University labs and surveying schools that buy our positioning receivers keep asking for something to fly them on. I want a quadcopter in the catalogue that shows off position and heading from two satellite antennas. Make it the 650 mm class, motor to motor across the diagonal, because labs know it and can get spares. Call it 100 a year. It should hover for 21 minutes on one pack without a payload, and weigh under 4 kg like that. It must also carry 1 kg of the lab's own kit under the body, up to 180 mm tall. Students will fly it outdoors in dry weather, so a landing at 1 m/s with the payload on mustn't break it. They need lights they can see from behind.

Some things are fixed. The pack is the 6S, 22.2 V, 8 Ah one most labs own, 165 x 54 x 58 mm with an XT90 plug. Some have a pack no longer than that but 64 x 51 mm in section, and it has to fit too. The satellite antennas are 25 mm across and 56 mm tall on SMA (1/4-36). Heading needs them at least 350 mm apart, on something that doesn't move, clear of the propellers. The whole craft travels in a case of 500 x 400 mm inside, 550 mm high. Taking the propellers off for the trip is fine.

We'd sell it at about 4,000 euros, so parts, boards and labour should stay under 1,800. We're a small instrument maker with mills, lathes, a router, a laser and brake, and a few printers. Our regular suppliers do castings, mouldings, extrusions, sheet work, composites, powder printing, plating, anodising and circuit boards, so don't feel tied to any one way of making things.

## Design

The case and the 650 mm diagonal are at odds, so I start there. Motors 652 mm apart on the diagonal stand 461 mm apart along each side, and 45 mm motors make that 506 mm. The case is 400 mm one way, so the arms must fold or come off.

**Getting the arms into the case**

Removable arms would need twelve motor-wire connectors parted on every trip. Arms that swing flat keep the wires whole, but each reaches 274 mm from its pivot to the end of its motor plate. With pivots 68 mm from the centre line, the tips end up 206 mm past it on both sides. That 412 mm fits only along the case's 500 mm side, and there each pair of arms lies on one line, so their pivots would have to be at two heights. Folding down uses height that I need anyway. The payload wants 180 mm under the battery, so the body stands high. I put its underside at 288 mm and the pivots at 304 mm, and the folded arms end 30 mm above the floor.

Each pivot is 96 mm from the centre and the rotor 232 mm further out. The arms rise 5° in flight, so the fold is 95°. With 15 inch propellers about 76 mm is left between neighbouring tips. The propellers come off for travel.

**Lift**

I budget 3.3 kg ready to fly, 4.3 kg with payload. Hover then needs 8.1 N a rotor, or 10.5 N loaded. A bought 4012 outrunner at 320 rpm/V gives about 18 N at 22.2 V, so 72 N lifts 42 N, a ratio of 1.7. Its torque constant is 60/(2π × 320) = 0.030 N m/A, so 14 A at full throttle gives 0.42 N m. Loaded hover takes 0.42 × 10.5/18 = 0.25 N m. There is no reducer, and the shaft runs in two 4 x 11 x 4 bearings.

On a full pack each rotor can reach 24 N and 18.5 A, 74 A in all. The XT90 carries 90 A and each speed controller 40 A.

**Holding an arm still**

The arm is a bought carbon tube, 16 x 12 mm. Strength hardly matters: 24 N × 184 mm at the socket's mouth over a section modulus of 275 mm³ is 16 MPa. Stiffness does. I estimate the first bending mode at 93 Hz on a rigid root, and the rotors hover at about 70 Hz, or 79 Hz with the payload. A 1 mm wall has 0.61 of the stiffness, which brings the mode to about 72 Hz, right on hover. So the wall is 2 mm.

At the root a milled socket straddles two 6 mm cheeks and turns on a 5 mm steel axle. Thrust presses it against the cheeks' noses about 10 mm above the pivot: 24 × 232/10 = 560 N into solid faces, with the latch out of the path. A cross pin, pulled in by two springs, drops into one notch for flight and another for transport. One flank of each notch slopes 8°, so the pin wedges the socket onto its stop without play. The pin can run 2.5 mm deeper, which takes up 0.35 mm of wear and tolerance. At 8° friction on the two faces keeps the pin from being pushed out.

The three motor wires pass through a window in a cheek, about 7 mm under the pivot, and along inside the tube. As they lie below the pivot, folding slackens them. At the far end two plates and two split clamps hold the motor, with screws on 48 x 22 mm.

**Landing**

At 1 m/s the loaded craft brings ½ × 4.3 × 1² = 2.15 J. I assume the gear gives 7 mm as a spring: 2 × 2.15/0.007 is about 610 N, or 650 N with the weight, so 330 N a skid. That is 150 m/s² on everything aboard.

Retracting legs would add two drives and gain nothing here. Legs under the motors would move with the folding arms. So there are two fixed legs of 16 x 14 mm carbon tube, splayed 18° to a track of 284 mm, on skids 320 mm long. The foam on the skids gives 2.5 mm before the nylon tee touches the ground.

The legs pull on the bottom plate. At its weakest line, 33 mm from the centre through the cable slots, 330 N × 109 mm over 176 mm³ is 204 MPa, perhaps twice that at the edge of a hole. 6061 yields at about 275 MPa and 7075 at about 500, so the plate is 3 mm 7075. Carbon laminate would save about 65 g, but the aluminium also takes threads and serves as the radio's heat sink.

The battery tray hangs on four 86 mm posts. The bay is 60 mm between posts and 71 mm high under the radio, so the 64 x 51 pack stands on edge with 5.5 mm above its strap. Posts of 81 mm would leave it 0.5 mm, and packs vary and swell. The tray is G10, which is light, insulating beside the pack and much stronger than phenolic. Four holes on 66 x 40 mm, beside the pack, take the payload.

**Two antennas and a compass**

On the body, 140 mm wide, the antennas can't be 350 mm apart. On the arm tips they would move with the folds. So two fixed booms of 10 mm aluminium tube rise 25° from the top plate and set the antennas 396 mm apart. In plan each antenna passes between two propeller discs with about 28 mm to spare, and its body stands above them. A cross pin at each end of a boom keeps its antenna upright. The compass goes on a mast, about 120 mm above the power board and its currents.

The receivers and flight controller sit in milled 6061 cases on top, on adhesive. The power board and speed controllers lie between the plates.

**Making a hundred a year**

The cost aim rules out moulds. A 4,000 euro mould for the tee would add 20 euros to each of the first year's 200. Tees, lamp holders, boom heads and the other small plastic pieces are powder-printed PA12, which lets me join slits, bosses and pods in one piece. The plates are routed from sheet, with corners to suit a cutter. Sockets, cheeks, clamps and brackets are milled, and pins and posts turned. The pinch slits in sockets and leg brackets are saw cuts.

**Assembly and service**

Brackets, posts and folds go on the bottom plate first, then the power board and speed controllers, then the arms. The top plate closes the body. Radio, tray and legs follow, then the cases, booms and mast, and the battery and propellers last. Booms and mast screw into captive nuts from above, so they come off without opening the body. To open it, the receivers must be peeled off their reclosable tape, since they cover some of the cheek screws.

**Check**

- 650 mm class: met, 652 mm.
- Under 4 kg: not shown yet. The budget is 3.3 kg, but the metal pieces may bring it to about 3.6 kg, so all pieces must be summed and the craft weighed before release.
- 21 minutes: to be tested. At 400 W it uses 140 of the pack's 178 Wh, and extra mass eats into the rest: 3.6 kg would take about 456 W and 160 Wh. If the flight falls short, the metal pieces must be lightened.
- 1 kg payload: met for lift. Room below the tray is 199 mm, 197 mm under its screw heads, against 180.
- Both packs: met at their nominal sizes. The 64 x 51 mm one goes in on edge, with 5.5 mm above its strap. Whether that covers how real packs vary and swell is to be tested.
- Antennas: met, 396 mm apart on fixed booms, against 350.
- Case: met, 421 x 320 x 481 mm folded, propellers off, against 500 x 400 x 550.
- Lights: fitted, one of 0.5 W on each leg, facing aft. How far off they show in daylight is to be tested.
- Landing at 1 m/s: to be tested by drops. The tightest spots are the tray round its post holes and the edges of the holes in the bottom plate.
- Dry weather: to be tested. The motors have only bearing shields and varnish, so rain is out.
- Cost: not costed. Stock tube, printed nylon and the absence of moulds serve it, but parts, boards and labour have to be priced against the 1,800 euros before release.

Three weak spots remain open. The whole airframe probably has modes between 50 and 100 Hz, around hover speed, so rotors must be balanced and vibration measured, and whichever part resonates at hover must be stiffened. Eight propeller screws come out for every trip. And pulling the battery plug is the only hard cut-off. A hand that reaches for it passes between the rear propellers, so the flight controller has still to be set to let a stop switch on the pilot's transmitter cut all four throttles and keep them cut until the craft is armed again. That is to be proved with the propellers off, and no craft is released without it.

design.py (build123d, millimetres) builds the pieces and their assembly, and ends with product, the parts list, where each made piece names the folder of its shop programs. Its other words: bodies: what moves as one, the first standing still; joins: how the copies of a body hold; joints: a tree, each at 0 in the pose drawn; stops: copies that meet at the end of a range; springs: their two ends; cables: drawn only; order: each copy with the way it comes from, and how far; show: about six seconds of the product at work; carries: the load of its use; yearly: how many are made in a year; spec: the ratings, loads, sizes and flows of such a product; drives: what moves each axis; tools: tool points with their payload; balances: it walks, flies, swims or balances. Part 1 of 3:

FILE: design.py
"""RTK demonstration quadcopter of the 650 mm class, with folding arms and two satellite antennas. The nose is +Y."""
from math import cos, pi, radians, sin, tan

from build123d import *

# Arms, legs and skids are stock roll-wrapped carbon tube, bought cut to length; the lightly loaded booms and mast are 6061-T6
# Every screw and knob that goes into a tapped hole is set with medium threadlocker, which the joins leave out

# Screw holes
M3, M3_CLEAR, M3_SINK = 3, 3.2, 6.8
M2, M2_CLEAR, M2_SINK = 2, 2.2, 4.2
PITCH = {M3: 0.5, M2: 0.4}
CLINCH_HOLE, INSERT_D, INSERT_L, INSERT_HOLE_L = 4.2, 4, 4, 6.5  # M3 self-clinching nuts and heat-set inserts
PIN_D, PIN_HOLE, PIN_PRINTED = 2, 2.05, 2.4  # cross pins that clock the bonded tubes; in printed pieces the epoxy fills a wider hole
LEAD_IN = 0.4
BOND = 0.2  # room for epoxy: on the diameter of a drilled seat, on each side of a printed one

# Centre body
BODY_W, BODY_L, BODY_DIAGONAL = 140, 148, 158
BOTTOM_DIAGONAL = 153  # leaves 3.5 to a folded arm socket
BOTTOM_Z, BOTTOM_T, BODY_GAP, PLATE_T = 288, 3, 26, 2
FLOOR_Z = BOTTOM_Z + BOTTOM_T
ROOT_Z = FLOOR_Z + BODY_GAP / 2
ROOF_Z = FLOOR_Z + BODY_GAP
TOP_Z = ROOF_Z + PLATE_T
SIDE_SLOT_X, SIDE_SLOT_Y, SIDE_SLOT_L, SLOT_W = 33, -12.5, 24, 8  # cable ways
TRIM_WALL, TRIM_LIP = 1, 1.3  # rubber edge trim in the cable ways
VENT_D, GROMMET_BORE, GROMMET_D, GROMMET_LIP = 30, 24, 37, 2.2

# Arms: front right, front left, rear left, rear right
ARM_ANGLES = (45, 135, 225, 315)
SPINS = (1, -1, 1, -1)  # 1 is anticlockwise from above
DIHEDRAL = 5
TUBE_D, TUBE_WALL = 16, 1
ARM_WALL = 2  # an arm's first bending mode is about 93 Hz; the rotors hover at 70 Hz, 79 Hz with the payload
PIVOT_R, MOTOR_U = 96, 232  # centre to pivot, pivot to rotor
FOLD = 90 + DIHEDRAL  # umbrella fold; the propellers come off for transport

# Fold joint, in arm coordinates about the pivot
CHEEK_T, CHEEK_V, CHEEK_BACK, CHEEK_STEP = 6, 9.25, -52, -17
CHEEK_SCREWS, CHEEK_THREAD = (-48, -24), 7
CHEEK_WINDOW_U, CHEEK_WINDOW_L, CHEEK_WINDOW_H = -36, 17, 18
STOP = 9  # pivot to the stop faces
EAR_R, EAR_T, EAR_PLAY = 16, 3, 0.1
FORK_IN = CHEEK_V + CHEEK_T / 2 + EAR_PLAY
FORK_OUT = FORK_IN + EAR_T
WEB_TOP, WEB_END, SOCKET_END, SEAT_U = 11, 15, 48, 13
CABLE_BORE, BUSH_BORE, BUSH_L, BUSH_FLANGE = TUBE_D - 2 * ARM_WALL, 10.4, 3.6, 1
TUBE_START = SEAT_U + BUSH_FLANGE
SOCKET_PINCH = (30, 42)
AXLE_D, AXLE_PLAY, CLIP_GROOVE, CLIP_T, CLIP_SLOT, AXLE_END = 5, 0.05, 4, 0.7, 0.75, 1.5  # DIN 6799 size 4
LATCH_D, LATCH_SLOT, LATCH_U, LATCH_TRAVEL = 4, 4.05, -13.5, 5
# The springs wedge the pin between the cheek's slot and one sloping flank of the notch, which holds the socket on its stop.
# Slot and notch run on past the pin by a reserve that takes up 0.35 of play, tolerance and wear; the slope is too flat to push the pin out.
NOTCH_TAPER, LATCH_RESERVE, NOTCH_FREE, NOTCH_SPARE, NOTCH_R = 8, 2.5, 0.6, 0.2, 1.8
KNOB_D, KNOB_L, KNOB_CONE, KNOB_PLAY = 9, 6, 0.5, 0.45  # cone and play keep the knobs off the ears when one is pushed alone and the pin skews
RELIEF_D, RELIEF_W = 2.3, 1.5
SPRING_V, SPRING_D, SPRING_WIRE = 3.1, 6, 0.5  # 14 free, 18 fitted, 23 pulled: 4 to 9 N from the pair

# Pinch sleeve of the arm sockets and leg brackets
SLEEVE_D, SLEEVE_BORE, KEEL_W, KEEL_DEPTH, KEEL_BLEND = 20, TUBE_D + 0.1, 11, 16, 4.5
PINCH_OFFSET, PINCH_SEAT, PINCH_SPOT = 12.5, 4.5, 6
SLIT_W, SLIT_SAW, SLIT_OFFSET = 1.2, 32, 22.5
SOCKET_SLIT_END, BRACKET_SLIT_END = 26, -20

# Motor mount
CLAMP_W, CLAMP_H, CLAMP_T, CLAMP_GAP = 29, 11, 6, 0.4
CLAMP_PITCH, CLAMP_SCREW_PITCH = 48, 22
MOUNT_L, MOUNT_W, MOUNT_DISC, NOSE_END, NOSE_W = 56, 30, 40, 42, 20
WIRE_SLOT_U, WIRE_SLOT_L, WIRE_SLOT_W, WIRE_SLOT_R = 34, 9, 12, 3.5
ARM_TUBE_L = MOTOR_U + (CLAMP_PITCH + CLAMP_T) // 2 - TUBE_START
MOTOR_W = CLAMP_H + PLATE_T

# Outrunner 4012, four M3 on a 25 mm circle
MOTOR_D, MOTOR_H, MOTOR_PCD, MOTOR_FOOT = 45, 28, 25, 4.5
STATOR_D, STACK_Z, STACK_H, TEETH, POLES, AIR_GAP = 40, 7.5, 12, 18, 24, 0.3
BELL_Z, BELL_RIM, BELL_WALL = 5, 21, 1
SHAFT_D, BEARING_D, BEARING_W, BEARING_Z, STEM_D = 4, 11, 4, (1.5, 17.5), 14

# Propeller 15 x 5.5, bore 4, two M3 at 12; sections are radius, chord, angle, thickness
PROP_HUB_D, PROP_HUB_T, PROP_SCREW_PITCH, PROP_CAP_D, PROP_CAP_T = 18, 4, 12, 19, 2
PROP_PARKED, PROP_SKEW = 90, 10
BLADE = ((5, 13, 0, 2.8), (13, 15, 2, 2.8), (25, 22, 13, 2.8), (42, 31, 19, 2.9), (62, 35, 18, 2.7), (92, 33, 14, 2.3),
         (126, 27, 10, 1.9), (158, 20, 8, 1.4), (178, 13, 7, 1.1), (190.5, 5, 7, 0.7))
AEROFOIL = ((0.42, 0), (0.34, 0.38), (0.1, 0.62), (-0.25, 0.45), (-0.52, 0.14), (-0.58, 0), (-0.52, -0.1), (-0.25, -0.15), (0.1, -0.28), (0.34, -0.28))

# Landing gear, in leg coordinates
SKID_X, SKID_L, SKID_D, FOAM_D, FOAM_START, SKID_CAP_L, SKID_CAP_END = 142, 320, 10, 20, 30, 10, 4
SKID_Z = FOAM_D / 2
SPLAY = 18
LEG_SPAN = (BOTTOM_Z - SKID_Z) / cos(radians(SPLAY))
LEG_TOP_X = SKID_X - (BOTTOM_Z - SKID_Z) * tan(radians(SPLAY))
BRACKET_W, BRACKET_L, BRACKET_R, BRACKET_T, BRACKET_END, BRACKET_SEAT, BRACKET_PINCH = 24, 34, 3, 13, 31, 6.3, -24
BRACKET_SCREWS, BRACKET_THREAD = [(x, y) for x in (-5.5, 7.5) for y in (-12.5, 12.5)], 6.5
LEG_FOOT = 8
LEG_TUBE_L = 278
TEE_NECK_D, TEE_NECK_L, TEE_BAR_D, TEE_BAR_L, TEE_SLIT = 22, 42, 15, 44, 2  # the foam gives half its thickness before the bar touches the ground
TEE_SCREW_Y, TEE_SCREW_Z, TEE_BOSS_D, TEE_BOSS_X = 14.5, 11, 8, 5
COLLAR_D, COLLAR_H, COLLAR_SCREW_Y, COLLAR_SLIT = 28, 9, 16, 3
COLLAR_Z = TEE_NECK_L - COLLAR_H
POD_W, POD_H, POD_Z, POD_BACK, POD_FRONT = 22, 16, -6, 12, 23
LAMP_D, LAMP_H, LAMP_SUNK = 12, 7, 5

# Battery and its tray
POST_D, POST_L, POST_X, POST_Y, POST_THREAD = 6, 86, 33, 56, 8  # the bay is 60 wide and 71 high: it also takes a 64 x 51 pack on edge
TRAY_W, TRAY_L, TRAY_T, PAD_T = 76, 140, 3, 1
TRAY_Z = BOTTOM_Z - POST_L
PAYLOAD_Y = 20  # four M3 bolts in line with the posts and beside the pack carry a payload
BATTERY_W, BATTERY_L, BATTERY_H = 54, 165, 58
BATTERY_Z = TRAY_Z + PAD_T
STRAP_Y, STRAP_W, STRAP_T = 40, 16, 1.5
BALANCE_PLUG_AT = (0, -97, 180)
PLUG_W, PLUG_T, PLUG_L, PLUG_Y, PLUG_Z, PLUG_POLES = 21, 10, 20, -80, 307, 11  # XT90; PLUG_Y is its mouth
PLUG_FLANGE_W, PLUG_FLANGE_H, PLUG_FLANGE_T, PLUG_SCREW_X = 41, 14, 3, 16  # XT90E panel flange
HOLDER_Y, HOLDER_L = -68.5, 10
HOLDER_FACE = HOLDER_Y - HOLDER_L / 2

# Booms, satellite antennas and mast
BOOM_D, BOOM_ANGLE, BOOM_X, BOOM_RISE, ANTENNA_X = 10, 25, 47, 12, 198
BOOM_SPAN = (ANTENNA_X - BOOM_X) / cos(radians(BOOM_ANGLE))
HEAD_Z = TOP_Z + BOOM_RISE + (ANTENNA_X - BOOM_X) * tan(radians(BOOM_ANGLE))
BOOM_L, BOOM_PIN, BOOM_PIN_L = 148, 7, 14  # BOOM_PIN: from each end of the tube
FOOT_W, FOOT_SOCKET, FOOT_BACK, COAX_BORE = 15, 21, 6, 7
FOOT_FLANGE_W, FOOT_FLANGE_T, FOOT_SCREW_X, FOOT_SCREW_Y = 29, 3, 11, 11
HEAD_D, HEAD_SOCKET, HEAD_TOP, JACK_DROP = 14, 32, 6.5, 3.5  # JACK_DROP: the jack's middle lies under the boom's axis
SMA_BODY, SMA_D, SMA_HOLE, SMA_BARREL_D, SMA_FERRULE_D, SMA_REACH = 8, 6.35, 6.7, 4, 3.2, 12  # SMA, 1/4-36, right-angle crimp jack
ANTENNA_D, ANTENNA_H, ANTENNA_Z, SMA_PLUG_Z = 25, 56, 27.5, 10
MAST_Y, MAST_D, MAST_WALL, MAST_L, MAST_PIN, MAST_PIN_L = 58, 6, 1.5, 92, 3.5, 10
MAST_FLANGE_D, MAST_FLANGE_T, MAST_BOSS_D, MAST_FOOT_H, MAST_SEAT, MAST_SCREW_X = 24, 3, 10, 18, 5, 8.5
COMPASS_D, COMPASS_H, COMPASS_SEAT, COMPASS_ROOM, COMPASS_CAP_D, COMPASS_CAP_T = 13, 21, 7, 10, 17, 2
COMPASS_BOARD, COMPASS_KEY, COMPASS_FLOOR = 7, 2, COMPASS_SEAT + 2  # a square board with one corner cut off
COMPASS_Z = TOP_Z + MAST_SEAT + MAST_L - COMPASS_SEAT
MAST_TIE_Z = 393

# Radio antennas under the rear arms, and cable ties
KNUCKLE_U, KNUCKLE_W, RADIO_D, WHIP_L, WHIP_SWING = 116, -15, 10, 116, 90
SADDLE_U, SADDLE_L, SADDLE_TIES, MARKER_U = 94, 28, (85, 103), 160
TIE_W, TIE_T, LEAD_D = 3.6, 1, 1.8
COAX_TIE_U, COAX_V = 36, (SLEEVE_D + LEAD_D) / 2 + 0.1  # the radio's lead is tied to the side of the socket, out of the fold
LEG_TIES = (232, 206, 112)
WHITE_LEG_TIE = 177

# Electronics
TAPE_T, SPACER_D, SPACER_L, BOARD_T = 2, 6, 8, 1.6
DECK_W, DECK_L, DECK_SCREW_X, DECK_SCREW_Y = 49, 88, 18, 39
DECK_Z = TOP_Z + SPACER_L
POWER_BOARD, POWER_BOARD_R, POWER_PATTERN = 54, 4, 45  # 45 mm mounting square
POWER_Z = FLOOR_Z + SPACER_L
ESC_R, ESC_W, ESC_L, ESC_H = 49, 22, 42, 8
AIR_W, AIR_L, AIR_H, AIR_FIN, AIR_SCREW_X, AIR_SCREW_Y = 55, 70, 14, 3, 22, 30
AIR_Z = BOTTOM_Z - AIR_H  # screwed flat to the bottom plate, on thermal paste: the frame is its heat sink
SWITCH_AT, SWITCH_D, BUZZER_AT = (-52, -22), 8, (52, -22)
CASE_WALL, CASE_SKIN, CASE_R, CASE_LAND, CASE_SCREW_IN, LID_H, BOARD_PLAY, POCKET_R = 1.5, 1.2, 3.5, 7, 4, 4.8, 0.2, 2.2
CASE_THREAD, CASE_SEAM, LID_SKIN = 4.5, 0.2, 1
RIM_BREAK = 0.3  # on the outer edges of tub and lid, where they meet
CONTROLLER, RECEIVER = (47, 68, 19 - LID_H), (33, 47, 13 - LID_H)  # width, length, and height to the board's top
CONTROLLER_Z = DECK_Z + PLATE_T + TAPE_T
RECEIVER_X, RECEIVER_Y, HOOK_PAD_T = 43, 38.5, 2.5
GH_PITCH, GH_ENDS, GH_BODY, GH_TOP, GH_OFFSET = 1.25, 3.25, 4.25, 7.3, 0.375  # JST GH, top entry; a port is ways, x, y, turn; its latch faces outward and stands above the lid
GH_CORE_Y, GH_FLOOR, GH_LATCH_W, WINDOW_PLAY = -0.7, 1.6, 3, 0.65
CONTROLLER_PORTS = {"GPS1": (10, -17.3, 17.5, 90), "TELEM1": (6, -17.3, 2.7, 90), "TELEM2": (6, -17.3, -9.6, 90), "RC": (4, -17.3, -21, 90),
                    "GPS2": (6, 17.3, 20, -90), "I2C": (4, 17.3, 8.5, -90), "CAN": (4, 17.3, -2, -90), "POWER": (6, 17.3, -13.5, -90),
                    "MAIN": (10, -5.3, -28, 180), "AUX": (7, 9.8, -28, 180)}
CONTROLLER_PLUGGED = ("GPS1", "TELEM1", "RC", "GPS2", "I2C", "POWER", "MAIN")
RECEIVER_PORTS = {"UART1": (6, -10.3, 0, 90), "UART2": (6, 10.3, 0, -90)}
POWER_PORTS = {"POWER": (6, 22.5, -3, -90), "AIR": (4, -22.5, 2, 90), "PWM": (10, 7, -4, -90), "LAMP_R": (2, 22.5, 8, -90), "LAMP_L": (2, -22.5, -8, 90)}
USB_NOTCH, CARD_NOTCH = (9.6, 3.6), (12.4, 2)  # USB-C, microSD
CONTROLLER_USB_X, CONTROLLER_CARD_X = 8, -5.3
MMCX_Y, MMCX_WINDOW, LAMP_WINDOW, RECEIVER_LAMPS, CONTROLLER_LAMPS = -17, 6, 2, [(0, -5), (0, 0), (0, 5)], [(4.2, 17)]
BATTERY_PAD_Y, ESC_PAD_R, ESC_PAD_T = -21, (23, 18, 13), -16
BATTERY_WIRE_HOLE, ESC_WIRE_HOLE = 4.4, 2.15  # plated, for 6 and 1.5 mm2

UP = (Align.CENTER, Align.CENTER, Align.MIN)
DOWN = (Align.CENTER, Align.CENTER, Align.MAX)
SIDES = (1, -1)


def polar(length, angle):
    return Vector(length * cos(radians(angle)), length * sin(radians(angle)))


def corners(x, y):
    return [(i * x, j * y) for i in SIDES for j in SIDES]


def turned(points, angle):
    return [Vector(p).rotate(Axis.Z, angle) for p in points]


CHEEK_HOLES = [p for a in ARM_ANGLES for p in turned([(PIVOT_R + u, s * CHEEK_V) for s in SIDES for u in CHEEK_SCREWS], a)]
BRACKET_HOLES = [(s * (LEG_TOP_X + x), y) for s in SIDES for x, y in BRACKET_SCREWS]
SIDE_SLOTS = [(s * SIDE_SLOT_X, SIDE_SLOT_Y) for s in SIDES]
POST_HOLES = corners(POST_X, POST_Y)
POWER_HOLES = corners(POWER_PATTERN / 2, POWER_PATTERN / 2)
DECK_HOLES = corners(DECK_SCREW_X, DECK_SCREW_Y)
FOOT_HOLES = corners(BOOM_X + FOOT_SCREW_X, FOOT_SCREW_Y)
MAST_HOLES = [(s * MAST_SCREW_X, MAST_Y) for s in SIDES]
HOLDER_HOLES = [(s * PLUG_SCREW_X, HOLDER_Y) for s in SIDES]
AIR_HOLES = corners(AIR_SCREW_X, AIR_SCREW_Y)
PAYLOAD_HOLES = corners(POST_X, PAYLOAD_Y)
CLAMP_HOLES = corners(CLAMP_PITCH / 2, CLAMP_SCREW_PITCH / 2)
MOTOR_HOLES = [polar(MOTOR_PCD / 2, a) for a in ARM_ANGLES]
PROP_HOLES = [(0, s * PROP_SCREW_PITCH / 2) for s in SIDES]
BATTERY_PADS = [(-s * PLUG_POLES / 2, BATTERY_PAD_Y) for s in SIDES]  # plus, minus
ESC_PADS = [[(p.X, p.Y) for p in turned([(r, ESC_PAD_T) for r in ESC_PAD_R], a - 45)] for a in ARM_ANGLES]  # plus, minus, throttle


def drilled(d, depth):
    """A hole down from each current location."""
    Cylinder(d / 2, depth, align=DOWN, mode=Mode.SUBTRACT)


def tapped(d, depth):
    """A blind thread down from each current location; its core hole goes three pitches deeper."""
    drilled(d, depth)
    drilled(d - PITCH[d], depth + 3 * PITCH[d])


def lead_in(d):
    """A chamfer at the mouth of a bore that goes down from each current location."""
    Cone(d / 2 - LEAD_IN, d / 2 + LEAD_IN, 2 * LEAD_IN, align=DOWN, mode=Mode.SUBTRACT)


def holes(points, d):
    with Locations(*points):
        Circle(d / 2, mode=Mode.SUBTRACT)


def pin_holes(*points, d=PIN_HOLE):
    """Holes along Y, right through, for cross pins."""
    with Locations(*points):
        Cylinder(d / 2, 2 * FOOT_W, rotation=(90, 0, 0), mode=Mode.SUBTRACT)


def make_tube(d, length, wall=TUBE_WALL, pins=()):
    with BuildPart() as tube:
        with BuildSketch():
            Circle(d / 2)
            Circle(d / 2 - wall, mode=Mode.SUBTRACT)
        extrude(amount=length)
        if pins:
            pin_holes(*[(0, 0, z) for z in pins])
    return tube.part


def make_round(outline):
    """A piece revolved about Z from its (radius, height) outline."""
    with BuildPart() as piece:
        with BuildSketch(Plane.XZ):
            Polygon(*outline, align=None)
        revolve(axis=Axis.Z)
    return piece.part


# ---------------------------------------------------------------- centre body

def body_outline(diagonal):
    with BuildSketch() as outline:
        Rectangle(BODY_W, BODY_L)
        Rectangle(diagonal, diagonal, rotation=45, mode=Mode.INTERSECT)
        fillet(outline.vertices(), 6)
        holes(CHEEK_HOLES, M3_CLEAR)
        with Locations(*SIDE_SLOTS):
            SlotOverall(SIDE_SLOT_L, SLOT_W, rotation=90, mode=Mode.SUBTRACT)
    return outline.sketch


def make_bottom_plate():
    with BuildPart() as plate:
        with BuildSketch():
            add(body_outline(BOTTOM_DIAGONAL))
            holes(BRACKET_HOLES + POST_HOLES + POWER_HOLES + HOLDER_HOLES, M3_CLEAR)
            holes(AIR_HOLES, M3)  # tapped
        extrude(amount=BOTTOM_T)
        with Locations(*[Pos(x, y, BOTTOM_T) for x, y in BRACKET_HOLES], *[Pos(x, y, 0) * Rot(180, 0, 0) for x, y in POWER_HOLES]):
            CounterSinkHole(M3_CLEAR / 2, M3_SINK / 2, counter_sink_angle=90)
    return plate.part


def make_top_plate():
    with BuildPart() as plate:
        with BuildSketch():
            add(body_outline(BODY_DIAGONAL))
            holes(DECK_HOLES, M3_CLEAR)
            holes(FOOT_HOLES + MAST_HOLES, CLINCH_HOLE)
            holes([SWITCH_AT], SWITCH_D + 0.2)
            holes([(0, 0)], VENT_D)
        extrude(amount=PLATE_T)
    return plate.part


def make_deck():
    with BuildPart() as deck:
        with BuildSketch():
            RectangleRounded(DECK_W, DECK_L, 5)
            holes(DECK_HOLES, M3_CLEAR)
        extrude(amount=PLATE_T)
    return deck.part


def make_battery_tray():
    with BuildPart() as tray:
        with BuildSketch():
            RectangleRounded(TRAY_W, TRAY_L, 8)
            holes(POST_HOLES + PAYLOAD_HOLES, M3_CLEAR)
            with Locations(*corners(BATTERY_W / 2 + 2, STRAP_Y)):  # for the straps
                SlotOverall(STRAP_W + 5, 4, rotation=90, mode=Mode.SUBTRACT)
        extrude(amount=TRAY_T)
    return tray.part


def make_battery_pad():
    with BuildPart() as pad:  # keeps the pack from sliding
        with BuildSketch():
            RectangleRounded(44, 36, 4)
        extrude(amount=PAD_T)
    return pad.part


def make_battery_post():
    with BuildPart() as post:
        Cylinder(POST_D / 2, POST_L, align=UP)
        with Locations(Pos(0, 0, POST_L), Rot(180, 0, 0)):
            tapped(M3, POST_THREAD)
    return post.part


def make_plug_holder():
    """Carries the craft's half of the XT90: its flange bears on the outer face when the battery's half is pushed on, and on two screws when it is pulled."""
    height = PLUG_Z - FLOOR_Z
    with BuildPart() as holder:
        with BuildSketch(Plane.XZ):
            RectangleRounded(PLUG_FLANGE_W + 1, height + PLUG_FLANGE_H / 2, 1, align=(Align.CENTER, Align.MIN))
            with Locations((0, height)):
                RectangleRounded(PLUG_W + 2 * BOND, PLUG_T + 2 * BOND, 2, mode=Mode.SUBTRACT)
            with Locations((0, 5.5)):
                RectangleRounded(PLUG_W, 6, 2, mode=Mode.SUBTRACT)
        extrude(amount=HOLDER_L / 2, both=True)
        with Locations(*[Plane((x, 0, 0), z_dir=(0, 0, -1)) for x, _ in HOLDER_HOLES], *[Plane((x, -HOLDER_L / 2, height), z_dir=(0, -1, 0)) for x, _ in HOLDER_HOLES]):
            drilled(INSERT_D, INSERT_HOLE_L)
    return holder.part


# ---------------------------------------------------------------- arms

def pinch_section():
    """The sleeve round a 16 mm tube, with the keel for its screws toward -Y."""
    with BuildSketch() as section:
        Circle(SLEEVE_D / 2)
        Rectangle(KEEL_W, KEEL_DEPTH, align=(Align.CENTER, Align.MAX))
        fillet(section.vertices().group_by(Axis.Y)[1], KEEL_BLEND)
        fillet(section.vertices().group_by(Axis.Y)[0], 0.5)
    return section.sketch


def pinch_screw_hole():
    """Spot face, clearance and thread across a keel; each current location lies in the slit, Z toward the screw's head."""
    with Locations((0, 0, PINCH_SEAT + 8)):
        drilled(PINCH_SPOT, 8)
        drilled(M3_CLEAR, 8 + PINCH_SEAT)
    drilled(M3, KEEL_W)


def make_cheek():
    """Fixed side of a fold: X outward, Y up, the pivot at the origin. Its nose stops the socket in flight, its underside when folded."""
    half = BODY_GAP / 2
    nose = lambda y: ((STOP - y * sin(radians(DIHEDRAL))) / cos(radians(DIHEDRAL)), y)
    with BuildPart() as cheek:
        with BuildSketch() as outline:
            Polygon((CHEEK_BACK, -half), (CHEEK_STEP - 4, -half), (CHEEK_STEP - 0.5, -STOP), nose(-STOP), nose(WEB_TOP),
                    (CHEEK_STEP + 4, WEB_TOP), (CHEEK_STEP, half), (CHEEK_BACK, half), align=None)
            fillet(outline.vertices().sort_by(Axis.X)[-1], STOP + 1)
            fillet(outline.vertices().filter_by(lambda v: v.X < -STOP and abs(v.Y) < half - 1), 3.2)
            fillet(outline.vertices().filter_by(lambda v: v.X == CHEEK_BACK or v.X > 0 and v.Y > STOP), 1)
            Circle(AXLE_D / 2, mode=Mode.SUBTRACT)
            with Locations((LATCH_U + (LATCH_RESERVE - LATCH_TRAVEL) / 2, 0)):
                SlotOverall(LATCH_RESERVE + LATCH_TRAVEL + LATCH_D, LATCH_SLOT, mode=Mode.SUBTRACT)
            with Locations((CHEEK_WINDOW_U, 0)):  # the phase wires pass here
                RectangleRounded(CHEEK_WINDOW_L, CHEEK_WINDOW_H, 3.5, mode=Mode.SUBTRACT)
        extrude(amount=CHEEK_T / 2, both=True)
        with Locations(*[Plane((0, 0, s * CHEEK_T / 2), z_dir=(0, 0, s)) for s in SIDES]):
            lead_in(AXLE_D)
        with Locations(*[Plane((u, s * half, 0), z_dir=(0, s, 0)) for u in CHEEK_SCREWS for s in SIDES]):
            tapped(M3, CHEEK_THREAD)
    return cheek.part


def socket_side():
    """An ear with its web, seen along the pivot."""
    with BuildSketch() as side:
        Circle(EAR_R)
        with Locations((0, WEB_TOP)):
            Rectangle(3 * EAR_R, EAR_R, align=(Align.CENTER, Align.MIN), mode=Mode.SUBTRACT)
        Rectangle(EAR_R, 3 * EAR_R, align=(Align.MIN, Align.CENTER), mode=Mode.SUBTRACT)
        Polygon((0, WEB_TOP), (0, -EAR_R), (WEB_END, -EAR_R), (WEB_END, WEB_TOP), align=None)
    return side.sketch


def latch_notches():
    """The notch for flight and the notch for transport; the sloping flank of each lies on the side that drives the socket onto its stop."""
    r, taper = LATCH_D / 2, radians(NOTCH_TAPER)
    root, mouth = -LATCH_U - LATCH_RESERVE - r - NOTCH_SPARE, EAR_R + LATCH_D
    flank = lambda x: r / cos(taper) + (x + LATCH_U) * tan(taper)
    outline = [(root, -r - NOTCH_FREE), (mouth, -r - NOTCH_FREE), (mouth, flank(mouth)), (root, flank(root))]
    with BuildSketch() as notches:
        for side, angle in zip(SIDES, (180 - DIHEDRAL, 180 - DIHEDRAL + FOLD)):
            Polygon(*turned([(x, side * y) for x, y in outline[::side]], angle), align=None)
        fillet(notches.vertices(), NOTCH_R)
    return notches.sketch


def make_arm_socket():
    """Moving side of a fold: X along the arm, the pivot along Y."""
    with BuildPart() as socket:
        with BuildSketch(Plane.XZ):
            add(socket_side())
            add(latch_notches(), mode=Mode.SUBTRACT)
            Circle(AXLE_D / 2, mode=Mode.SUBTRACT)
        extrude(amount=FORK_OUT, both=True)
        with Locations(*[Plane((0, s * FORK_OUT, 0), z_dir=(0, s, 0)) for s in SIDES]):
            lead_in(AXLE_D)
        with Locations((STOP, 0, 0)):
            Box(3 * EAR_R, 2 * FORK_IN, 3 * EAR_R, align=(Align.MAX, Align.CENTER, Align.CENTER), mode=Mode.SUBTRACT)
        extrude(Plane.YZ.offset(WEB_END) * pinch_section(), SOCKET_END - WEB_END)
        with Locations(Plane.YZ.offset(SOCKET_END)):
            drilled(SLEEVE_BORE, SOCKET_END - SEAT_U)
            drilled(CABLE_BORE, SOCKET_END - STOP)
            lead_in(SLEEVE_BORE)
        with Locations(*[Plane((u, 0, -PINCH_OFFSET), z_dir=(0, 1, 0)) for u in SOCKET_PINCH]):
            pinch_screw_hole()
        with BuildSketch(Plane.XZ):
            with Locations((SOCKET_SLIT_END + SLIT_SAW, -SLIT_OFFSET)):
                SlotCenterToCenter(2 * SLIT_SAW, SLIT_SAW)
        extrude(amount=SLIT_W / 2, both=True, mode=Mode.SUBTRACT)
    return socket.part


AXLE_CLIP_V = FORK_OUT + EAR_PLAY
AXLE_HALF = AXLE_CLIP_V + CLIP_SLOT + AXLE_END
LATCH_SHOULDER = FORK_OUT + KNOB_PLAY
LATCH_HALF = LATCH_SHOULDER + KNOB_L - 0.5
SPRING_ENDS = (LATCH_U - LATCH_D / 2, (AXLE_D - AXLE_PLAY) / 2)  # where its hooks bear


def groove(r, bottom, start, width):
    return [(r, start), (bottom, start), (bottom, start + width), (r, start + width)]


def both_ends(half):
    return [(r, -z) for r, z in reversed(half)] + half


def make_fold_axle():
    r = (AXLE_D - AXLE_PLAY) / 2
    return make_round(both_ends([*groove(r, CLIP_GROOVE / 2, AXLE_CLIP_V, CLIP_SLOT), (r, AXLE_HALF - LEAD_IN), (r - LEAD_IN, AXLE_HALF), (0, AXLE_HALF)]))


def make_latch_pin():
    """Each end has an M3 thread for a knob."""
    r = M3 / 2
    return make_round(both_ends([(LATCH_D / 2, LATCH_SHOULDER), *groove(r, RELIEF_D / 2, LATCH_SHOULDER, RELIEF_W)[1:], (r, LATCH_HALF - LEAD_IN), (r - LEAD_IN, LATCH_HALF), (0, LATCH_HALF)]))


def make_latch_knob():
    """Knurled and tapped M3; its coned end seats on the pin's shoulder."""
    r = KNOB_D / 2
    return make_round([(M3 / 2, 0), (LATCH_D / 2, 0), (r, KNOB_CONE), (r, KNOB_L - LEAD_IN), (r - LEAD_IN, KNOB_L), (M3 / 2, KNOB_L)])


def make_arm_tube():
    return make_tube(TUBE_D, ARM_TUBE_L, ARM_WALL)


def make_clamp_half():
    with BuildPart() as clamp:
        with BuildSketch() as outline:
            with Locations((0, CLAMP_GAP / 2)):
                Rectangle(CLAMP_W, CLAMP_H - CLAMP_GAP / 2, align=(Align.CENTER, Align.MIN))
            fillet(outline.vertices(), 0.5)
            Circle(TUBE_D / 2, mode=Mode.SUBTRACT)
        extrude(amount=CLAMP_T / 2, both=True)
        with Locations(*[Plane((s * CLAMP_SCREW_PITCH / 2, CLAMP_H, 0), z_dir=(0, 1, 0)) for s in SIDES]):
            drilled(M3_CLEAR, CLAMP_H)
    return clamp.part


def make_motor_plate():
    with BuildPart() as plate:
        with BuildSketch() as outline:
            Polygon((-MOUNT_L / 2, -MOUNT_W / 2), (MOUNT_L / 2, -MOUNT_W / 2), (NOSE_END, -NOSE_W / 2),
                    (NOSE_END, NOSE_W / 2), (MOUNT_L / 2, MOUNT_W / 2), (-MOUNT_L / 2, MOUNT_W / 2), align=None)
            Circle(MOUNT_DISC / 2)
            fillet(outline.vertices().filter_by(lambda v: abs(v.Y) < MOUNT_W / 2 + 0.1 and abs(v.Y) > 1), 4)
            holes(CLAMP_HOLES + MOTOR_HOLES, M3_CLEAR)
            holes([(0, 0)], 10)  # clears the shaft's clip
            with Locations((WIRE_SLOT_U, 0)):
                RectangleRounded(WIRE_SLOT_L, WIRE_SLOT_W, WIRE_SLOT_R, mode=Mode.SUBTRACT)
        extrude(amount=PLATE_T)
    return plate.part


def make_lower_plate():
    with BuildPart() as plate:
        with BuildSketch():
            RectangleRounded(MOUNT_L, MOUNT_W, 4)
            holes(CLAMP_HOLES, M3_CLEAR)
            RectangleRounded(36, 23, 5, mode=Mode.SUBTRACT)  # a key reaches the motor screws through it
        extrude(amount=PLATE_T)
    return plate.part


def make_propeller_cap():
    with BuildPart() as cap:
        Cylinder(PROP_CAP_D / 2, PROP_CAP_T, align=UP)
        chamfer(cap.edges().sort_by(Axis.Z)[-1], LEAD_IN)
        with Locations(*PROP_HOLES):
            Hole(M3_CLEAR / 2)
    return cap.part


def make_antenna_saddle():
    """Lies between an arm tube, at the origin, and the root of a radio antenna."""
    with BuildPart() as saddle:
        with BuildSketch(Plane.YZ):
            Polygon((-5.5, -4), (-4, KNUCKLE_W + 1), (4, KNUCKLE_W + 1), (5.5, -4), align=None)
            Circle(TUBE_D / 2, mode=Mode.SUBTRACT)
            holes([(0, KNUCKLE_W)], RADIO_D)
        extrude(amount=SADDLE_L / 2, both=True)
    return saddle.part


# ---------------------------------------------------------------- landing gear

BRACKET_FACE = Plane.XY.rotated((0, SPLAY, 0))


def make_leg_bracket():
    """Z along the leg; the face that lies on the bottom plate passes through the origin."""
    with BuildPart() as bracket:
        with BuildSketch(Plane.XY.offset(-BRACKET_T)):
            RectangleRounded(BRACKET_W, BRACKET_L, BRACKET_R)
        extrude(amount=2 * BRACKET_T)
        split(bisect_by=BRACKET_FACE, keep=Keep.BOTTOM)
        extrude(Plane.XY.offset(-BRACKET_END) * pinch_section(), BRACKET_END - BRACKET_T)
        with Locations(Plane((0, 0, -BRACKET_END), z_dir=(0, 0, -1))):
            drilled(SLEEVE_BORE, BRACKET_END - BRACKET_SEAT)
            lead_in(SLEEVE_BORE)
        with Locations(Plane((0, -PINCH_OFFSET, BRACKET_PINCH), z_dir=(1, 0, 0))):
            pinch_screw_hole()
        with BuildSketch(Plane.YZ):
            with Locations((-SLIT_OFFSET, BRACKET_SLIT_END - SLIT_SAW)):
                SlotCenterToCenter(2 * SLIT_SAW, SLIT_SAW, rotation=90)
        extrude(amount=SLIT_W / 2, both=True, mode=Mode.SUBTRACT)
        with Locations(*[BRACKET_FACE.location * Pos(p) for p in BRACKET_SCREWS]):
            tapped(M3, BRACKET_THREAD)
    return bracket.part


def make_leg_tube():
    return make_tube(TUBE_D, LEG_TUBE_L)


def make_skid_tube():
    return make_tube(SKID_D, SKID_L - 2 * SKID_CAP_END)


def make_skid_sleeve():
    return make_tube(FOAM_D, SKID_L / 2 - SKID_CAP_L - FOAM_START, (FOAM_D - SKID_D) / 2)


def make_tee():
    """The skid runs along Y, the leg along Z; the slit runs down to the skid, so that two screws pinch both tubes."""
    screws = [(s * TEE_SCREW_Y, TEE_SCREW_Z) for s in SIDES]
    with BuildPart() as tee:
        with BuildSketch(Plane.XZ):
            Circle(TEE_BAR_D / 2)
        extrude(amount=TEE_BAR_L / 2, both=True)
        with BuildSketch(Plane.XZ):
            Polygon((0, 0), (TEE_BAR_D / 2 - 1, 0), (TEE_NECK_D / 2, 7), (TEE_NECK_D / 2, TEE_NECK_L - 0.5), (TEE_NECK_D / 2 - 0.5, TEE_NECK_L), (0, TEE_NECK_L), align=None)
        revolve(axis=Axis.Z)
        with BuildSketch(Plane.YZ):  # gusset
            with Locations(*screws):
                Circle(TEE_BOSS_D / 2)
            Rectangle(2 * TEE_SCREW_Y + TEE_BOSS_D, TEE_SCREW_Z, align=(Align.CENTER, Align.MIN))
            Rectangle(2 * TEE_SCREW_Y, TEE_SCREW_Z + TEE_BOSS_D / 2, align=(Align.CENTER, Align.MIN))
        extrude(amount=TEE_BOSS_X, both=True)
        with Locations((0, 0, TEE_NECK_L)):
            drilled(TUBE_D, TEE_NECK_L - LEG_FOOT)
            lead_in(TUBE_D)
        Cylinder(SKID_D / 2, TEE_BAR_L, rotation=(90, 0, 0), mode=Mode.SUBTRACT)
        with Locations(*[Plane((s * (TEE_BOSS_X + 5), y, z), z_dir=(s, 0, 0)) for y, z in screws for s in SIDES]):
            drilled(7, 5)
            drilled(3.4, TEE_BOSS_X + 5)
        Box(TEE_SLIT, TEE_BAR_L, TEE_NECK_L, align=UP, mode=Mode.SUBTRACT)
    return tee.part


def make_lamp_holder():
    """A slit collar that closes the tee's neck on the leg, with a pod for a lamp."""
    with BuildPart() as holder:
        with BuildSketch():
            Circle(COLLAR_D / 2)
            RectangleRounded(2 * TEE_BOSS_X, COLLAR_SCREW_Y + 4.5, 1.5, align=(Align.CENTER, Align.MIN))
            RectangleRounded(12, POD_FRONT - 5, 2, align=(Align.CENTER, Align.MAX))
            Circle(TEE_NECK_D / 2, mode=Mode.SUBTRACT)
            Rectangle(COLLAR_SLIT, COLLAR_D, align=(Align.CENTER, Align.MIN), mode=Mode.SUBTRACT)
        extrude(amount=COLLAR_H)
        with BuildSketch(Plane.XZ.offset(POD_BACK)):
            with Locations((0, POD_Z)):
                RectangleRounded(POD_W, POD_H, 7)
        extrude(amount=POD_FRONT - POD_BACK)
        chamfer(holder.faces().sort_by(Axis.Y)[0].edges(), 1)
        with Locations(Plane((0, -POD_FRONT, POD_Z), z_dir=(0, -1, 0))):
            drilled(LAMP_D + 2 * BOND, LAMP_SUNK)
            drilled(9, LAMP_SUNK + 4.5)
        with Locations((0, 1 - COLLAR_D / 2 - 2, COLLAR_H)):  # for the lead
            drilled(3, COLLAR_H - POD_Z)
        with Locations(Plane((TEE_BOSS_X + 8, COLLAR_SCREW_Y, COLLAR_H / 2), z_dir=(1, 0, 0)), Plane((-TEE_BOSS_X - 8, COLLAR_SCREW_Y, COLLAR_H / 2), z_dir=(-1, 0, 0))):
            drilled(7, 8)
            drilled(3.4, TEE_BOSS_X + 8)
    return holder.part


# ---------------------------------------------------------------- booms and mast

BOOM_WAY = Vector(cos(radians(BOOM_ANGLE)), 0, sin(radians(BOOM_ANGLE)))
FOOT_MOUTH = Plane(Vector(0, 0, BOOM_RISE) + BOOM_WAY * FOOT_SOCKET, z_dir=BOOM_WAY)
FOOT_PIN = Vector(0, 0, BOOM_RISE) + BOOM_WAY * BOOM_PIN
FOOT_SCREWS = [(FOOT_SCREW_X, s * FOOT_SCREW_Y) for s in SIDES]


def make_boom_foot():
    """Screwed to the top plate from above, so that a boom comes off with its foot; the origin lies under the inner end of the boom."""
    mouth = Vector(0, BOOM_RISE) + polar(FOOT_SOCKET, BOOM_ANGLE)
    high, low = (mouth + polar(s * FOOT_W / 2, BOOM_ANGLE + 90) for s in SIDES)
    with BuildPart() as foot:
        with BuildSketch(Plane.XZ) as side:
            Polygon((-FOOT_BACK, 0), (low.X, 0), low, high, (-FOOT_BACK, high.Y - (high.X + FOOT_BACK) * tan(radians(BOOM_ANGLE))), align=None)
            fillet(side.vertices().filter_by(lambda v: v.Y > 1), 1)
        extrude(amount=FOOT_W / 2, both=True)
        with Locations((-FOOT_BACK, 0, 0)):
            Box(FOOT_BACK + low.X, FOOT_FLANGE_W, FOOT_FLANGE_T, align=(Align.MIN, Align.CENTER, Align.MIN))
        with Locations(FOOT_MOUTH):
            drilled(BOOM_D + BOND, FOOT_SOCKET)
            drilled(COAX_BORE, 2 * FOOT_SOCKET)
            lead_in(BOOM_D + BOND)
            with Locations((0, 0, -FOOT_SOCKET)):  # the drill's point is the tube's stop
                Cone(0, (BOOM_D + BOND) / 2, (BOOM_D + BOND) / 2 / tan(radians(59)), align=DOWN, mode=Mode.SUBTRACT)
        with Locations(*[(x, y, FOOT_FLANGE_T) for x, y in FOOT_SCREWS]):
            drilled(M3_CLEAR, FOOT_FLANGE_T)
        pin_holes(FOOT_PIN)
    return foot.part


BOOM_PINS, MAST_PINS = (BOOM_PIN, BOOM_L - BOOM_PIN), (MAST_PIN, MAST_L - MAST_PIN)
HEAD_PIN = Vector(0, 0, JACK_DROP) + BOOM_WAY * (BOOM_PINS[1] - BOOM_SPAN)


def make_boom_tube():
    return make_tube(BOOM_D, BOOM_L, pins=BOOM_PINS)


def make_boom_head():
    """Elbow between boom and antenna, with the SMA jack's middle at the origin. The jack rises into a square pocket, which keeps it from turning;
    its barrel and lead rise with it through a slot in the underside."""
    mouth, beside = Plane(Vector(0, 0, JACK_DROP) - BOOM_WAY * HEAD_SOCKET, z_dir=-BOOM_WAY), (Align.MAX, Align.CENTER, Align.MAX)
    with BuildPart() as head:
        with Locations((0, 0, HEAD_TOP)):
            Cylinder(HEAD_D / 2 + 0.5, HEAD_TOP + SMA_BODY / 2, align=DOWN)
        chamfer(head.edges().sort_by(Axis.Z)[0], 1)
        with Locations(mouth):
            Cylinder(HEAD_D / 2, HEAD_SOCKET - 2, align=DOWN)
        split(bisect_by=Plane.XY.offset(HEAD_TOP), keep=Keep.BOTTOM)
        with Locations(mouth):
            drilled(BOOM_D + 2 * BOND, HEAD_SOCKET - (BOOM_SPAN - BOOM_L))
            drilled(COAX_BORE, HEAD_SOCKET - SMA_BODY)
            lead_in(BOOM_D + 2 * BOND)
        with Locations((0, 0, SMA_BODY / 2)):
            Box(SMA_BODY + 2 * BOND, SMA_BODY + 2 * BOND, HEAD_SOCKET, align=DOWN, mode=Mode.SUBTRACT)
        with Locations((0, 0, SMA_BARREL_D / 2 + 2 * BOND)):
            Box(SMA_REACH + 1.5, SMA_BARREL_D + 4 * BOND, HEAD_SOCKET, align=beside, mode=Mode.SUBTRACT)
        with Locations(Pos(0, 0, JACK_DROP) * Rot(0, -BOOM_ANGLE, 0) * Pos(-SMA_BODY, 0, 0)):
            Box(HEAD_SOCKET, LEAD_D + 4 * BOND, HEAD_D, align=beside, mode=Mode.SUBTRACT)
        with Locations((0, 0, HEAD_TOP)):
            drilled(SMA_HOLE, HEAD_TOP)
        pin_holes(HEAD_PIN, d=PIN_PRINTED)
    return head.part


def make_mast_foot():
    with BuildPart() as foot:
        Cylinder(MAST_FLANGE_D / 2, MAST_FLANGE_T, align=UP)
        Cylinder(MAST_BOSS_D / 2, MAST_FOOT_H, align=UP)
        chamfer([e for e in foot.edges().filter_by(GeomType.CIRCLE) if e.center().Z > MAST_FOOT_H - 1 or e.center().Z > 1 and e.radius > MAST_BOSS_D], LEAD_IN)
        with Locations((0, 0, MAST_FOOT_H)):
            drilled(MAST_D + BOND, MAST_FOOT_H - MAST_SEAT)
            lead_in(MAST_D + BOND)
        with Locations(*[(x, 0, MAST_FLANGE_T) for x, _ in MAST_HOLES]):
            drilled(M3_CLEAR, MAST_FLANGE_T)
        pin_holes((0, 0, MAST_SEAT + MAST_PIN))
    return foot.part


def make_mast_tube():
    return make_tube(MAST_D, MAST_L, MAST_WALL, MAST_PINS)


def compass_outline(play=0):
    """The compass board; its cut corner lets it go into its pocket one way only."""
    half = COMPASS_BOARD / 2 + play
    with BuildSketch() as outline:
        Polygon((-half, -half), (half, -half), (half, half), (COMPASS_KEY - half, half), (-half, half - COMPASS_KEY), align=None)
        fillet(outline.vertices(), 0.8)
    return outline.sketch


def make_compass_housing():
    with BuildPart() as housing:
        Cylinder(COMPASS_D / 2, COMPASS_H, align=UP)
        chamfer(housing.edges().sort_by(Axis.Z)[0], 1.5)
        with Locations(Rot(180, 0, 0)):
            drilled(MAST_D + 2 * BOND, COMPASS_SEAT)
            lead_in(MAST_D + 2 * BOND)
        with Locations((0, 0, COMPASS_H)):
            drilled(COMPASS_ROOM, COMPASS_H - COMPASS_FLOOR - 1.5)
        extrude(Plane.XY.offset(COMPASS_FLOOR) * compass_outline(BOND / 2), 2, dir=(0, 0, 1), mode=Mode.SUBTRACT)
        with BuildSketch(Plane.YZ):  # the lead is laid in from above, and the cap shuts it in
            with Locations((0, COMPASS_H)):
                SlotCenterToCenter(2 * (COMPASS_H - COMPASS_FLOOR - 5), 2.4, rotation=90)
        extrude(amount=COMPASS_D, mode=Mode.SUBTRACT)
        pin_holes((0, 0, COMPASS_SEAT - MAST_PIN), d=PIN_PRINTED)
    return housing.part


def make_compass_cap():
    with BuildPart() as cap:
        Cylinder(COMPASS_CAP_D / 2, COMPASS_CAP_T, align=UP)
        Cylinder(COMPASS_ROOM / 2 - BOND, 3, align=DOWN)
        chamfer([cap.edges().sort_by(Axis.Z)[0], cap.edges().sort_by(Axis.Z)[-1]], 0.5)
    return cap.part


# ---------------------------------------------------------------- flight controller, receivers and boards

def case_screws(case):
    return corners(case[0] / 2 - CASE_SCREW_IN, case[1] / 2 - CASE_SCREW_IN)


def case_room(case):
    """The pocket of a case, which leaves a land for a screw in each corner."""
    w, length, _ = case
    with BuildSketch() as room:
        Rectangle(w - 2 * CASE_WALL, length - 2 * CASE_LAND)
        Rectangle(w - 2 * CASE_LAND, length - 2 * CASE_WALL)
        fillet(room.vertices(), POCKET_R)
    return room.sketch


def make_tub(case):
    """The board stands a seam above the rim, so that the lid clamps it whatever its thickness."""
    w, length, h = case
    with BuildPart() as tub:
        with BuildSketch():
            RectangleRounded(w, length, CASE_R)
        extrude(amount=h - CASE_SEAM)
        chamfer(tub.faces().sort_by(Axis.Z)[0].edges(), LEAD_IN)
        chamfer(tub.faces().sort_by(Axis.Z)[-1].edges(), RIM_BREAK)
        extrude(Plane.XY.offset(CASE_SKIN) * case_room(case), h, dir=(0, 0, 1), mode=Mode.SUBTRACT)
        with BuildSketch(Plane.XY.offset(h - BOARD_T)):
            RectangleRounded(w - 2 * CASE_WALL, length - 2 * CASE_WALL, POCKET_R)
        extrude(amount=BOARD_T, mode=Mode.SUBTRACT)
        with Locations(*[(x, y, h - BOARD_T) for x, y in case_screws(case)]):
            tapped(M2, CASE_THREAD)
    return tub.part


def port_place(port):
    """The middle of a socket's body."""
    return Pos(port[1], port[2]) * Rot(0, 0, port[3]) * Pos(0, GH_OFFSET)


def port_rows(ports):
    """Place and length of each row of sockets."""
    rows = []
    for turn in sorted({port[3] for port in ports.values()}):
        spots = [((Rot(0, 0, -turn) * port_place(port)).position, (port[0] * GH_PITCH + GH_ENDS) / 2) for port in ports.values() if port[3] == turn]
        start, end = min(p.X - half for p, half in spots), max(p.X + half for p, half in spots)
        rows.append((Rot(0, 0, turn) * Pos((start + end) / 2, spots[0][0].Y), end - start))
    return rows


def make_lid(case, ports, rounds, notches):
    """Windows in its roof for the lamps and for the rows of sockets, which fill them; notches (x, width, height) in its front wall."""
    w, length, _ = case
    with BuildPart() as lid:
        with BuildSketch():
            RectangleRounded(w, length, CASE_R)
            for place, row in port_rows(ports):
                with Locations(place):
                    RectangleRounded(row + 2 * WINDOW_PLAY, GH_BODY + 2 * WINDOW_PLAY, 1.6, mode=Mode.SUBTRACT)
            for points, d in rounds:
                holes(points, d)
            holes(case_screws(case), M2_CLEAR)
        extrude(amount=LID_H)
        chamfer(lid.faces().sort_by(Axis.Z)[-1].outer_wire().edges(), LEAD_IN)
        chamfer(lid.faces().sort_by(Axis.Z)[0].outer_wire().edges(), RIM_BREAK)
        extrude(case_room(case), LID_H - LID_SKIN, dir=(0, 0, 1), mode=Mode.SUBTRACT)
        for x, width, height in notches:
            with Locations((x, length / 2, 0)):
                Box(width, 3 * CASE_WALL, height, align=UP, mode=Mode.SUBTRACT)
        with Locations(*[(x, y, LID_H) for x, y in case_screws(case)]):
            drilled(M2_SINK, M2)
    return lid.part

def make_board(w, length, radius, *drillings):
    with BuildPart() as board:
        with BuildSketch():
            RectangleRounded(w, length, radius)
            for points, d in drillings:
                holes(points, d)
        extrude(amount=BOARD_T)
    return board.part


def board_size(case):
    return [side - 2 * (CASE_WALL + BOARD_PLAY) for side in case[:2]] + [POCKET_R - BOARD_PLAY]


CONTROLLER_NOTCHES = [(CONTROLLER_USB_X, *USB_NOTCH), (CONTROLLER_CARD_X, *CARD_NOTCH)]
RECEIVER_NOTCHES = [(0, *USB_NOTCH)]


def make_controller_tub():
    return make_tub(CONTROLLER)


def make_controller_lid():
    return make_lid(CONTROLLER, CONTROLLER_PORTS, [(CONTROLLER_LAMPS, LAMP_WINDOW)], CONTROLLER_NOTCHES)


def make_controller_board():
    return make_board(*board_size(CONTROLLER), (case_screws(CONTROLLER), M2_CLEAR))


def make_receiver_tub():
    return make_tub(RECEIVER)


def make_receiver_lid():
    return make_lid(RECEIVER, RECEIVER_PORTS, [(RECEIVER_LAMPS, LAMP_WINDOW), ([(0, MMCX_Y)], MMCX_WINDOW)], RECEIVER_NOTCHES)


def make_receiver_board():
    return make_board(*board_size(RECEIVER), (case_screws(RECEIVER), M2_CLEAR))


def make_power_board():
    return make_board(POWER_BOARD, POWER_BOARD, POWER_BOARD_R, (POWER_HOLES, M3_CLEAR), (BATTERY_PADS, BATTERY_WIRE_HOLE), ([p for pads in ESC_PADS for p in pads[:2]], ESC_WIRE_HOLE))


# ---------------------------------------------------------------- bought: motor and propeller

MAGNET_R = STATOR_D / 2 + AIR_GAP


def make_motor_base():
    top = BEARING_Z[1] + BEARING_W
    with BuildPart() as base:
        with BuildSketch(Plane.XZ):
            Polygon((BEARING_D / 2, 0), (17, 0), (21, MOTOR_FOOT), (STEM_D / 2 + 1, MOTOR_FOOT), (STEM_D / 2 + 1, STACK_Z), (STEM_D / 2, STACK_Z), (STEM_D / 2, top),
                    (BEARING_D / 2, top), (BEARING_D / 2, BEARING_Z[1]), (4.6, BEARING_Z[1]), (4.6, BEARING_Z[0] + BEARING_W), (BEARING_D / 2, BEARING_Z[0] + BEARING_W), align=None)
        revolve(axis=Axis.Z)
        with BuildSketch():
            with Locations(*MOTOR_HOLES):
                Circle(M3 / 2)
            with PolarLocations(12.5, 4):  # air windows
                RectangleRounded(6, 9, 2.5)
            with Locations((18, 0)):  # way out for the leads
                Rectangle(10, 7.6)
        extrude(amount=MOTOR_FOOT, mode=Mode.SUBTRACT)
    return base.part


def make_stator_core():
    with BuildPart() as core:
        with BuildSketch(Plane.XY.offset(STACK_Z)):
            Circle(STATOR_D / 2)
            Circle(STATOR_D / 2 - 1.2, mode=Mode.SUBTRACT)
            with PolarLocations(STATOR_D / 2, TEETH, 180 / TEETH):
                Rectangle(4, 1.6, mode=Mode.SUBTRACT)
            with PolarLocations(15, TEETH):
                Rectangle(9, 2)
            Circle(11.5)
            Circle(STEM_D / 2, mode=Mode.SUBTRACT)
        extrude(amount=STACK_H)
    return core.part


def make_stator_winding():
    with BuildPart() as winding:
        with BuildSketch(Plane.XY.offset(STACK_Z - 1.8)):
            with PolarLocations(15.2, TEETH):
                Trapezoid(5.6, 6, 82, rotation=90)
        extrude(amount=STACK_H + 3.6)
        with BuildSketch(Plane.XY.offset(STACK_Z)):
            with PolarLocations(15, TEETH):
                Rectangle(9, 2)
        extrude(amount=STACK_H, mode=Mode.SUBTRACT)
        with BuildSketch(Plane.XY.offset(STACK_Z - 1.8)):  # the wires from coil to coil
            Circle(13)
            Circle(11, mode=Mode.SUBTRACT)
        extrude(amount=1.2)
    return winding.part


def make_magnet_ring():
    with BuildPart() as ring:
        with BuildSketch(Plane.XY.offset(BELL_Z)):
            Circle(MOTOR_D / 2)
            Circle(MOTOR_D / 2 - BELL_WALL, mode=Mode.SUBTRACT)
        extrude(amount=BELL_RIM - BELL_Z)
        with BuildSketch(Plane.XY.offset(STACK_Z)):
            with PolarLocations(MAGNET_R, POLES):
                Rectangle(1.5, 4.4, align=(Align.MIN, Align.CENTER))
        extrude(amount=STACK_H)
    return ring.part


def make_motor_bell():
    seat = BEARING_Z[1] + BEARING_W
    with BuildPart() as bell:
        with BuildSketch(Plane.XZ):
            Polygon((SHAFT_D / 2, seat), (2.8, seat), (2.8, seat + 1), (9, seat + 1), (10.5, MOTOR_H - 2.2), (MOTOR_D / 2 - BELL_WALL - 1, BELL_RIM + 0.4), (MOTOR_D / 2 - BELL_WALL, BELL_RIM),
                    (MOTOR_D / 2, BELL_RIM), (MOTOR_D / 2, BELL_RIM + 1.2), (12, MOTOR_H), (SHAFT_D / 2, MOTOR_H), align=None)
        revolve(axis=Axis.Z)
        with BuildSketch(Plane.XY.offset(BELL_RIM)) as windows:
            with PolarLocations(16, 6):
                Trapezoid(13, 6.5, 65, rotation=90)
            fillet(windows.vertices(), 1.5)
        extrude(amount=MOTOR_H, mode=Mode.SUBTRACT)
        with Locations(*[(x, y, MOTOR_H) for x, y in PROP_HOLES]):
            drilled(M3, 5)
    return bell.part


def make_motor_shaft():
    r, top = SHAFT_D / 2, MOTOR_H + PROP_HUB_T - 0.3
    return make_round([(0, 0), (r, 0), *groove(r, 1.6, BEARING_Z[0] - 0.6, 0.6), (r, top - LEAD_IN), (r - LEAD_IN, top), (0, top)])


def make_clip(d, outside, thickness):
    """E-clip DIN 6799, open toward -X."""
    with BuildPart() as clip:
        with BuildSketch():
            Circle(outside / 2)
            Circle(d / 2, mode=Mode.SUBTRACT)
            Rectangle(outside, 0.83 * d, align=(Align.MAX, Align.CENTER), mode=Mode.SUBTRACT)
        extrude(amount=thickness)
    return clip.part


def make_propeller(spin):
    sections = []
    for radius, chord, angle, thickness in BLADE:
        points = turned([(u * chord, v * thickness) for u, v in AEROFOIL], angle)
        sections.append(Face(Wire([Edge.make_spline([Vector(radius, spin * p.X, PROP_HUB_T / 2 - 0.3 + p.Y) for p in points], periodic=True, parameters=list(range(len(points) + 1)))])))
    with BuildPart() as propeller:
        blade = loft(sections)
        add(blade.rotate(Axis.Z, 180))
        Cylinder(PROP_HUB_D / 2, PROP_HUB_T, align=UP)
        Hole(SHAFT_D / 2 + 0.02)
        with Locations(*PROP_HOLES):
            Hole(M3_CLEAR / 2)
    return propeller.part


# ---------------------------------------------------------------- bought: electrics

def make_block(w, length, h, radius):
    """A wrapped or moulded block that stands on the origin."""
    with BuildPart() as block:
        Box(w, length, h, align=UP)
        fillet(block.edges(), radius)
    return block.part


def make_tape(w, length, thickness=TAPE_T):
    with BuildPart() as tape:
        Box(w, length, thickness, align=UP)
    return tape.part


def make_air_unit():
    with BuildPart() as unit:
        with BuildSketch():
            RectangleRounded(AIR_W, AIR_L, 4)
        extrude(amount=AIR_H)
        with GridLocations(5, 1, 9, 1):  # cooling fins
            Box(2.5, AIR_L, AIR_FIN, align=UP, mode=Mode.SUBTRACT)
        with Locations(*[Plane((x, y, 0), z_dir=(0, 0, -1)) for x, y in AIR_HOLES]):
            drilled(PINCH_SPOT, AIR_FIN)
            drilled(M3_CLEAR, AIR_H)
        with Locations(*[Plane((s * 19, -AIR_L / 2, AIR_H / 2), z_dir=(0, -1, 0)) for s in SIDES]):  # MMCX jacks
            Cylinder(2, 3, align=UP)
    return unit.part


def make_power_plug(male):
    """XT90 along Y, its mouth at the origin."""
    with BuildPart() as plug:
        with BuildSketch(Plane.XZ):
            RectangleRounded(PLUG_W, PLUG_T, 2)
        extrude(amount=-PLUG_L if male else PLUG_L - 4)
        with BuildSketch(Plane.XZ):
            RectangleRounded(PLUG_W - 2 + (0 if male else 0.04), PLUG_T - 2 + (0 if male else 0.04), 1.5)
        extrude(amount=-11, mode=Mode.SUBTRACT if male else Mode.ADD)
        if male:
            with BuildSketch(Plane.XZ.offset(PLUG_Y - HOLDER_FACE)):
                RectangleRounded(PLUG_FLANGE_W, PLUG_FLANGE_H, 4)
                RectangleRounded(PLUG_W - 1, PLUG_T - 1, 1.5, mode=Mode.SUBTRACT)
                holes([(x, 0) for x, _ in HOLDER_HOLES], M3_CLEAR)
            extrude(amount=PLUG_FLANGE_T)
        else:
            with Locations(*[(s * PLUG_W / 2, -y, 0) for s in SIDES for y in (5, 8, 11)]):  # finger grips
                Cylinder(0.8, PLUG_T, mode=Mode.SUBTRACT)
    return plug.part


def make_balance_plug():
    with BuildPart() as plug:  # JST XH, seven ways
        Box(18, 5, 16)
        with Locations((0, 0, 7.5)):
            Box(20, 6, 1)
    return plug.part


def make_signal_socket(ways):
    """JST GH, top entry; the plug's latch catches in the window of its +Y wall."""
    with BuildPart() as socket:
        Box(ways * GH_PITCH + GH_ENDS, GH_BODY, GH_BODY, align=UP)
        with Locations((0, -0.1, GH_FLOOR)):
            Box((ways + 1) * GH_PITCH + 0.1, 3.3, GH_BODY, align=UP, mode=Mode.SUBTRACT)
        with Locations((0, GH_BODY / 2, 2.2)):
            Box(GH_LATCH_W + 0.2, 2, 1.2, align=UP, mode=Mode.SUBTRACT)
    return socket.part


def make_signal_plug(ways):
    with BuildPart() as plug:
        with Locations((0, GH_CORE_Y, GH_FLOOR)):
            Box((ways + 1) * GH_PITCH, 2, GH_TOP - GH_FLOOR, align=UP)
        with BuildSketch(Plane.YZ):  # latch, with its barb and its thumb pad
            Polygon((0, GH_FLOOR), (1.5, GH_FLOOR), (1.5, 2.4), (1.9, 3.1), (1.9, 3.4), (1.5, 3.4), (1.5, 5.6), (2.3, 6), (2.3, GH_TOP), (1.1, GH_TOP), (1.1, 2), (0, 2), align=None)
        extrude(amount=GH_LATCH_W / 2, both=True)
    return plug.part


def make_strap():
    with BuildPart() as strap:
        with BuildSketch(Plane.XZ):
            with Locations((0, (BATTERY_H - PAD_T - TRAY_T) / 2)):
                RectangleRounded(BATTERY_W + 2 * STRAP_T, BATTERY_H + PAD_T + TRAY_T + 2 * STRAP_T, STRAP_T + 0.1)
                RectangleRounded(BATTERY_W, BATTERY_H + PAD_T + TRAY_T, 0.1, mode=Mode.SUBTRACT)
        extrude(amount=STRAP_W / 2, both=True)
    return strap.part


def make_tie(d, second=None, apart=0):
    """A cable tie round Z, and round a second rod or lead toward +X."""
    with BuildPart() as tie:
        with BuildSketch():
            for grow, mode in ((TIE_T, Mode.ADD), (0, Mode.SUBTRACT)):
                Circle(d / 2 + grow, mode=mode)
                if second:
                    lean = (d - second) / 2 / apart
                    touch = lambda x, r, s: (x + (r + grow) * lean, s * (r + grow) * (1 - lean ** 2) ** 0.5)
                    Polygon(touch(0, d / 2, -1), touch(apart, second / 2, -1), touch(apart, second / 2, 1), touch(0, d / 2, 1), align=None, mode=mode)
                    with Locations((apart, 0)):
                        Circle(second / 2 + grow, mode=mode)
        extrude(amount=TIE_W / 2, both=True)
        with Locations((0, d / 2 + 2.2, 0)):
            Box(4.6, 3.6, 5)
    return tie.part
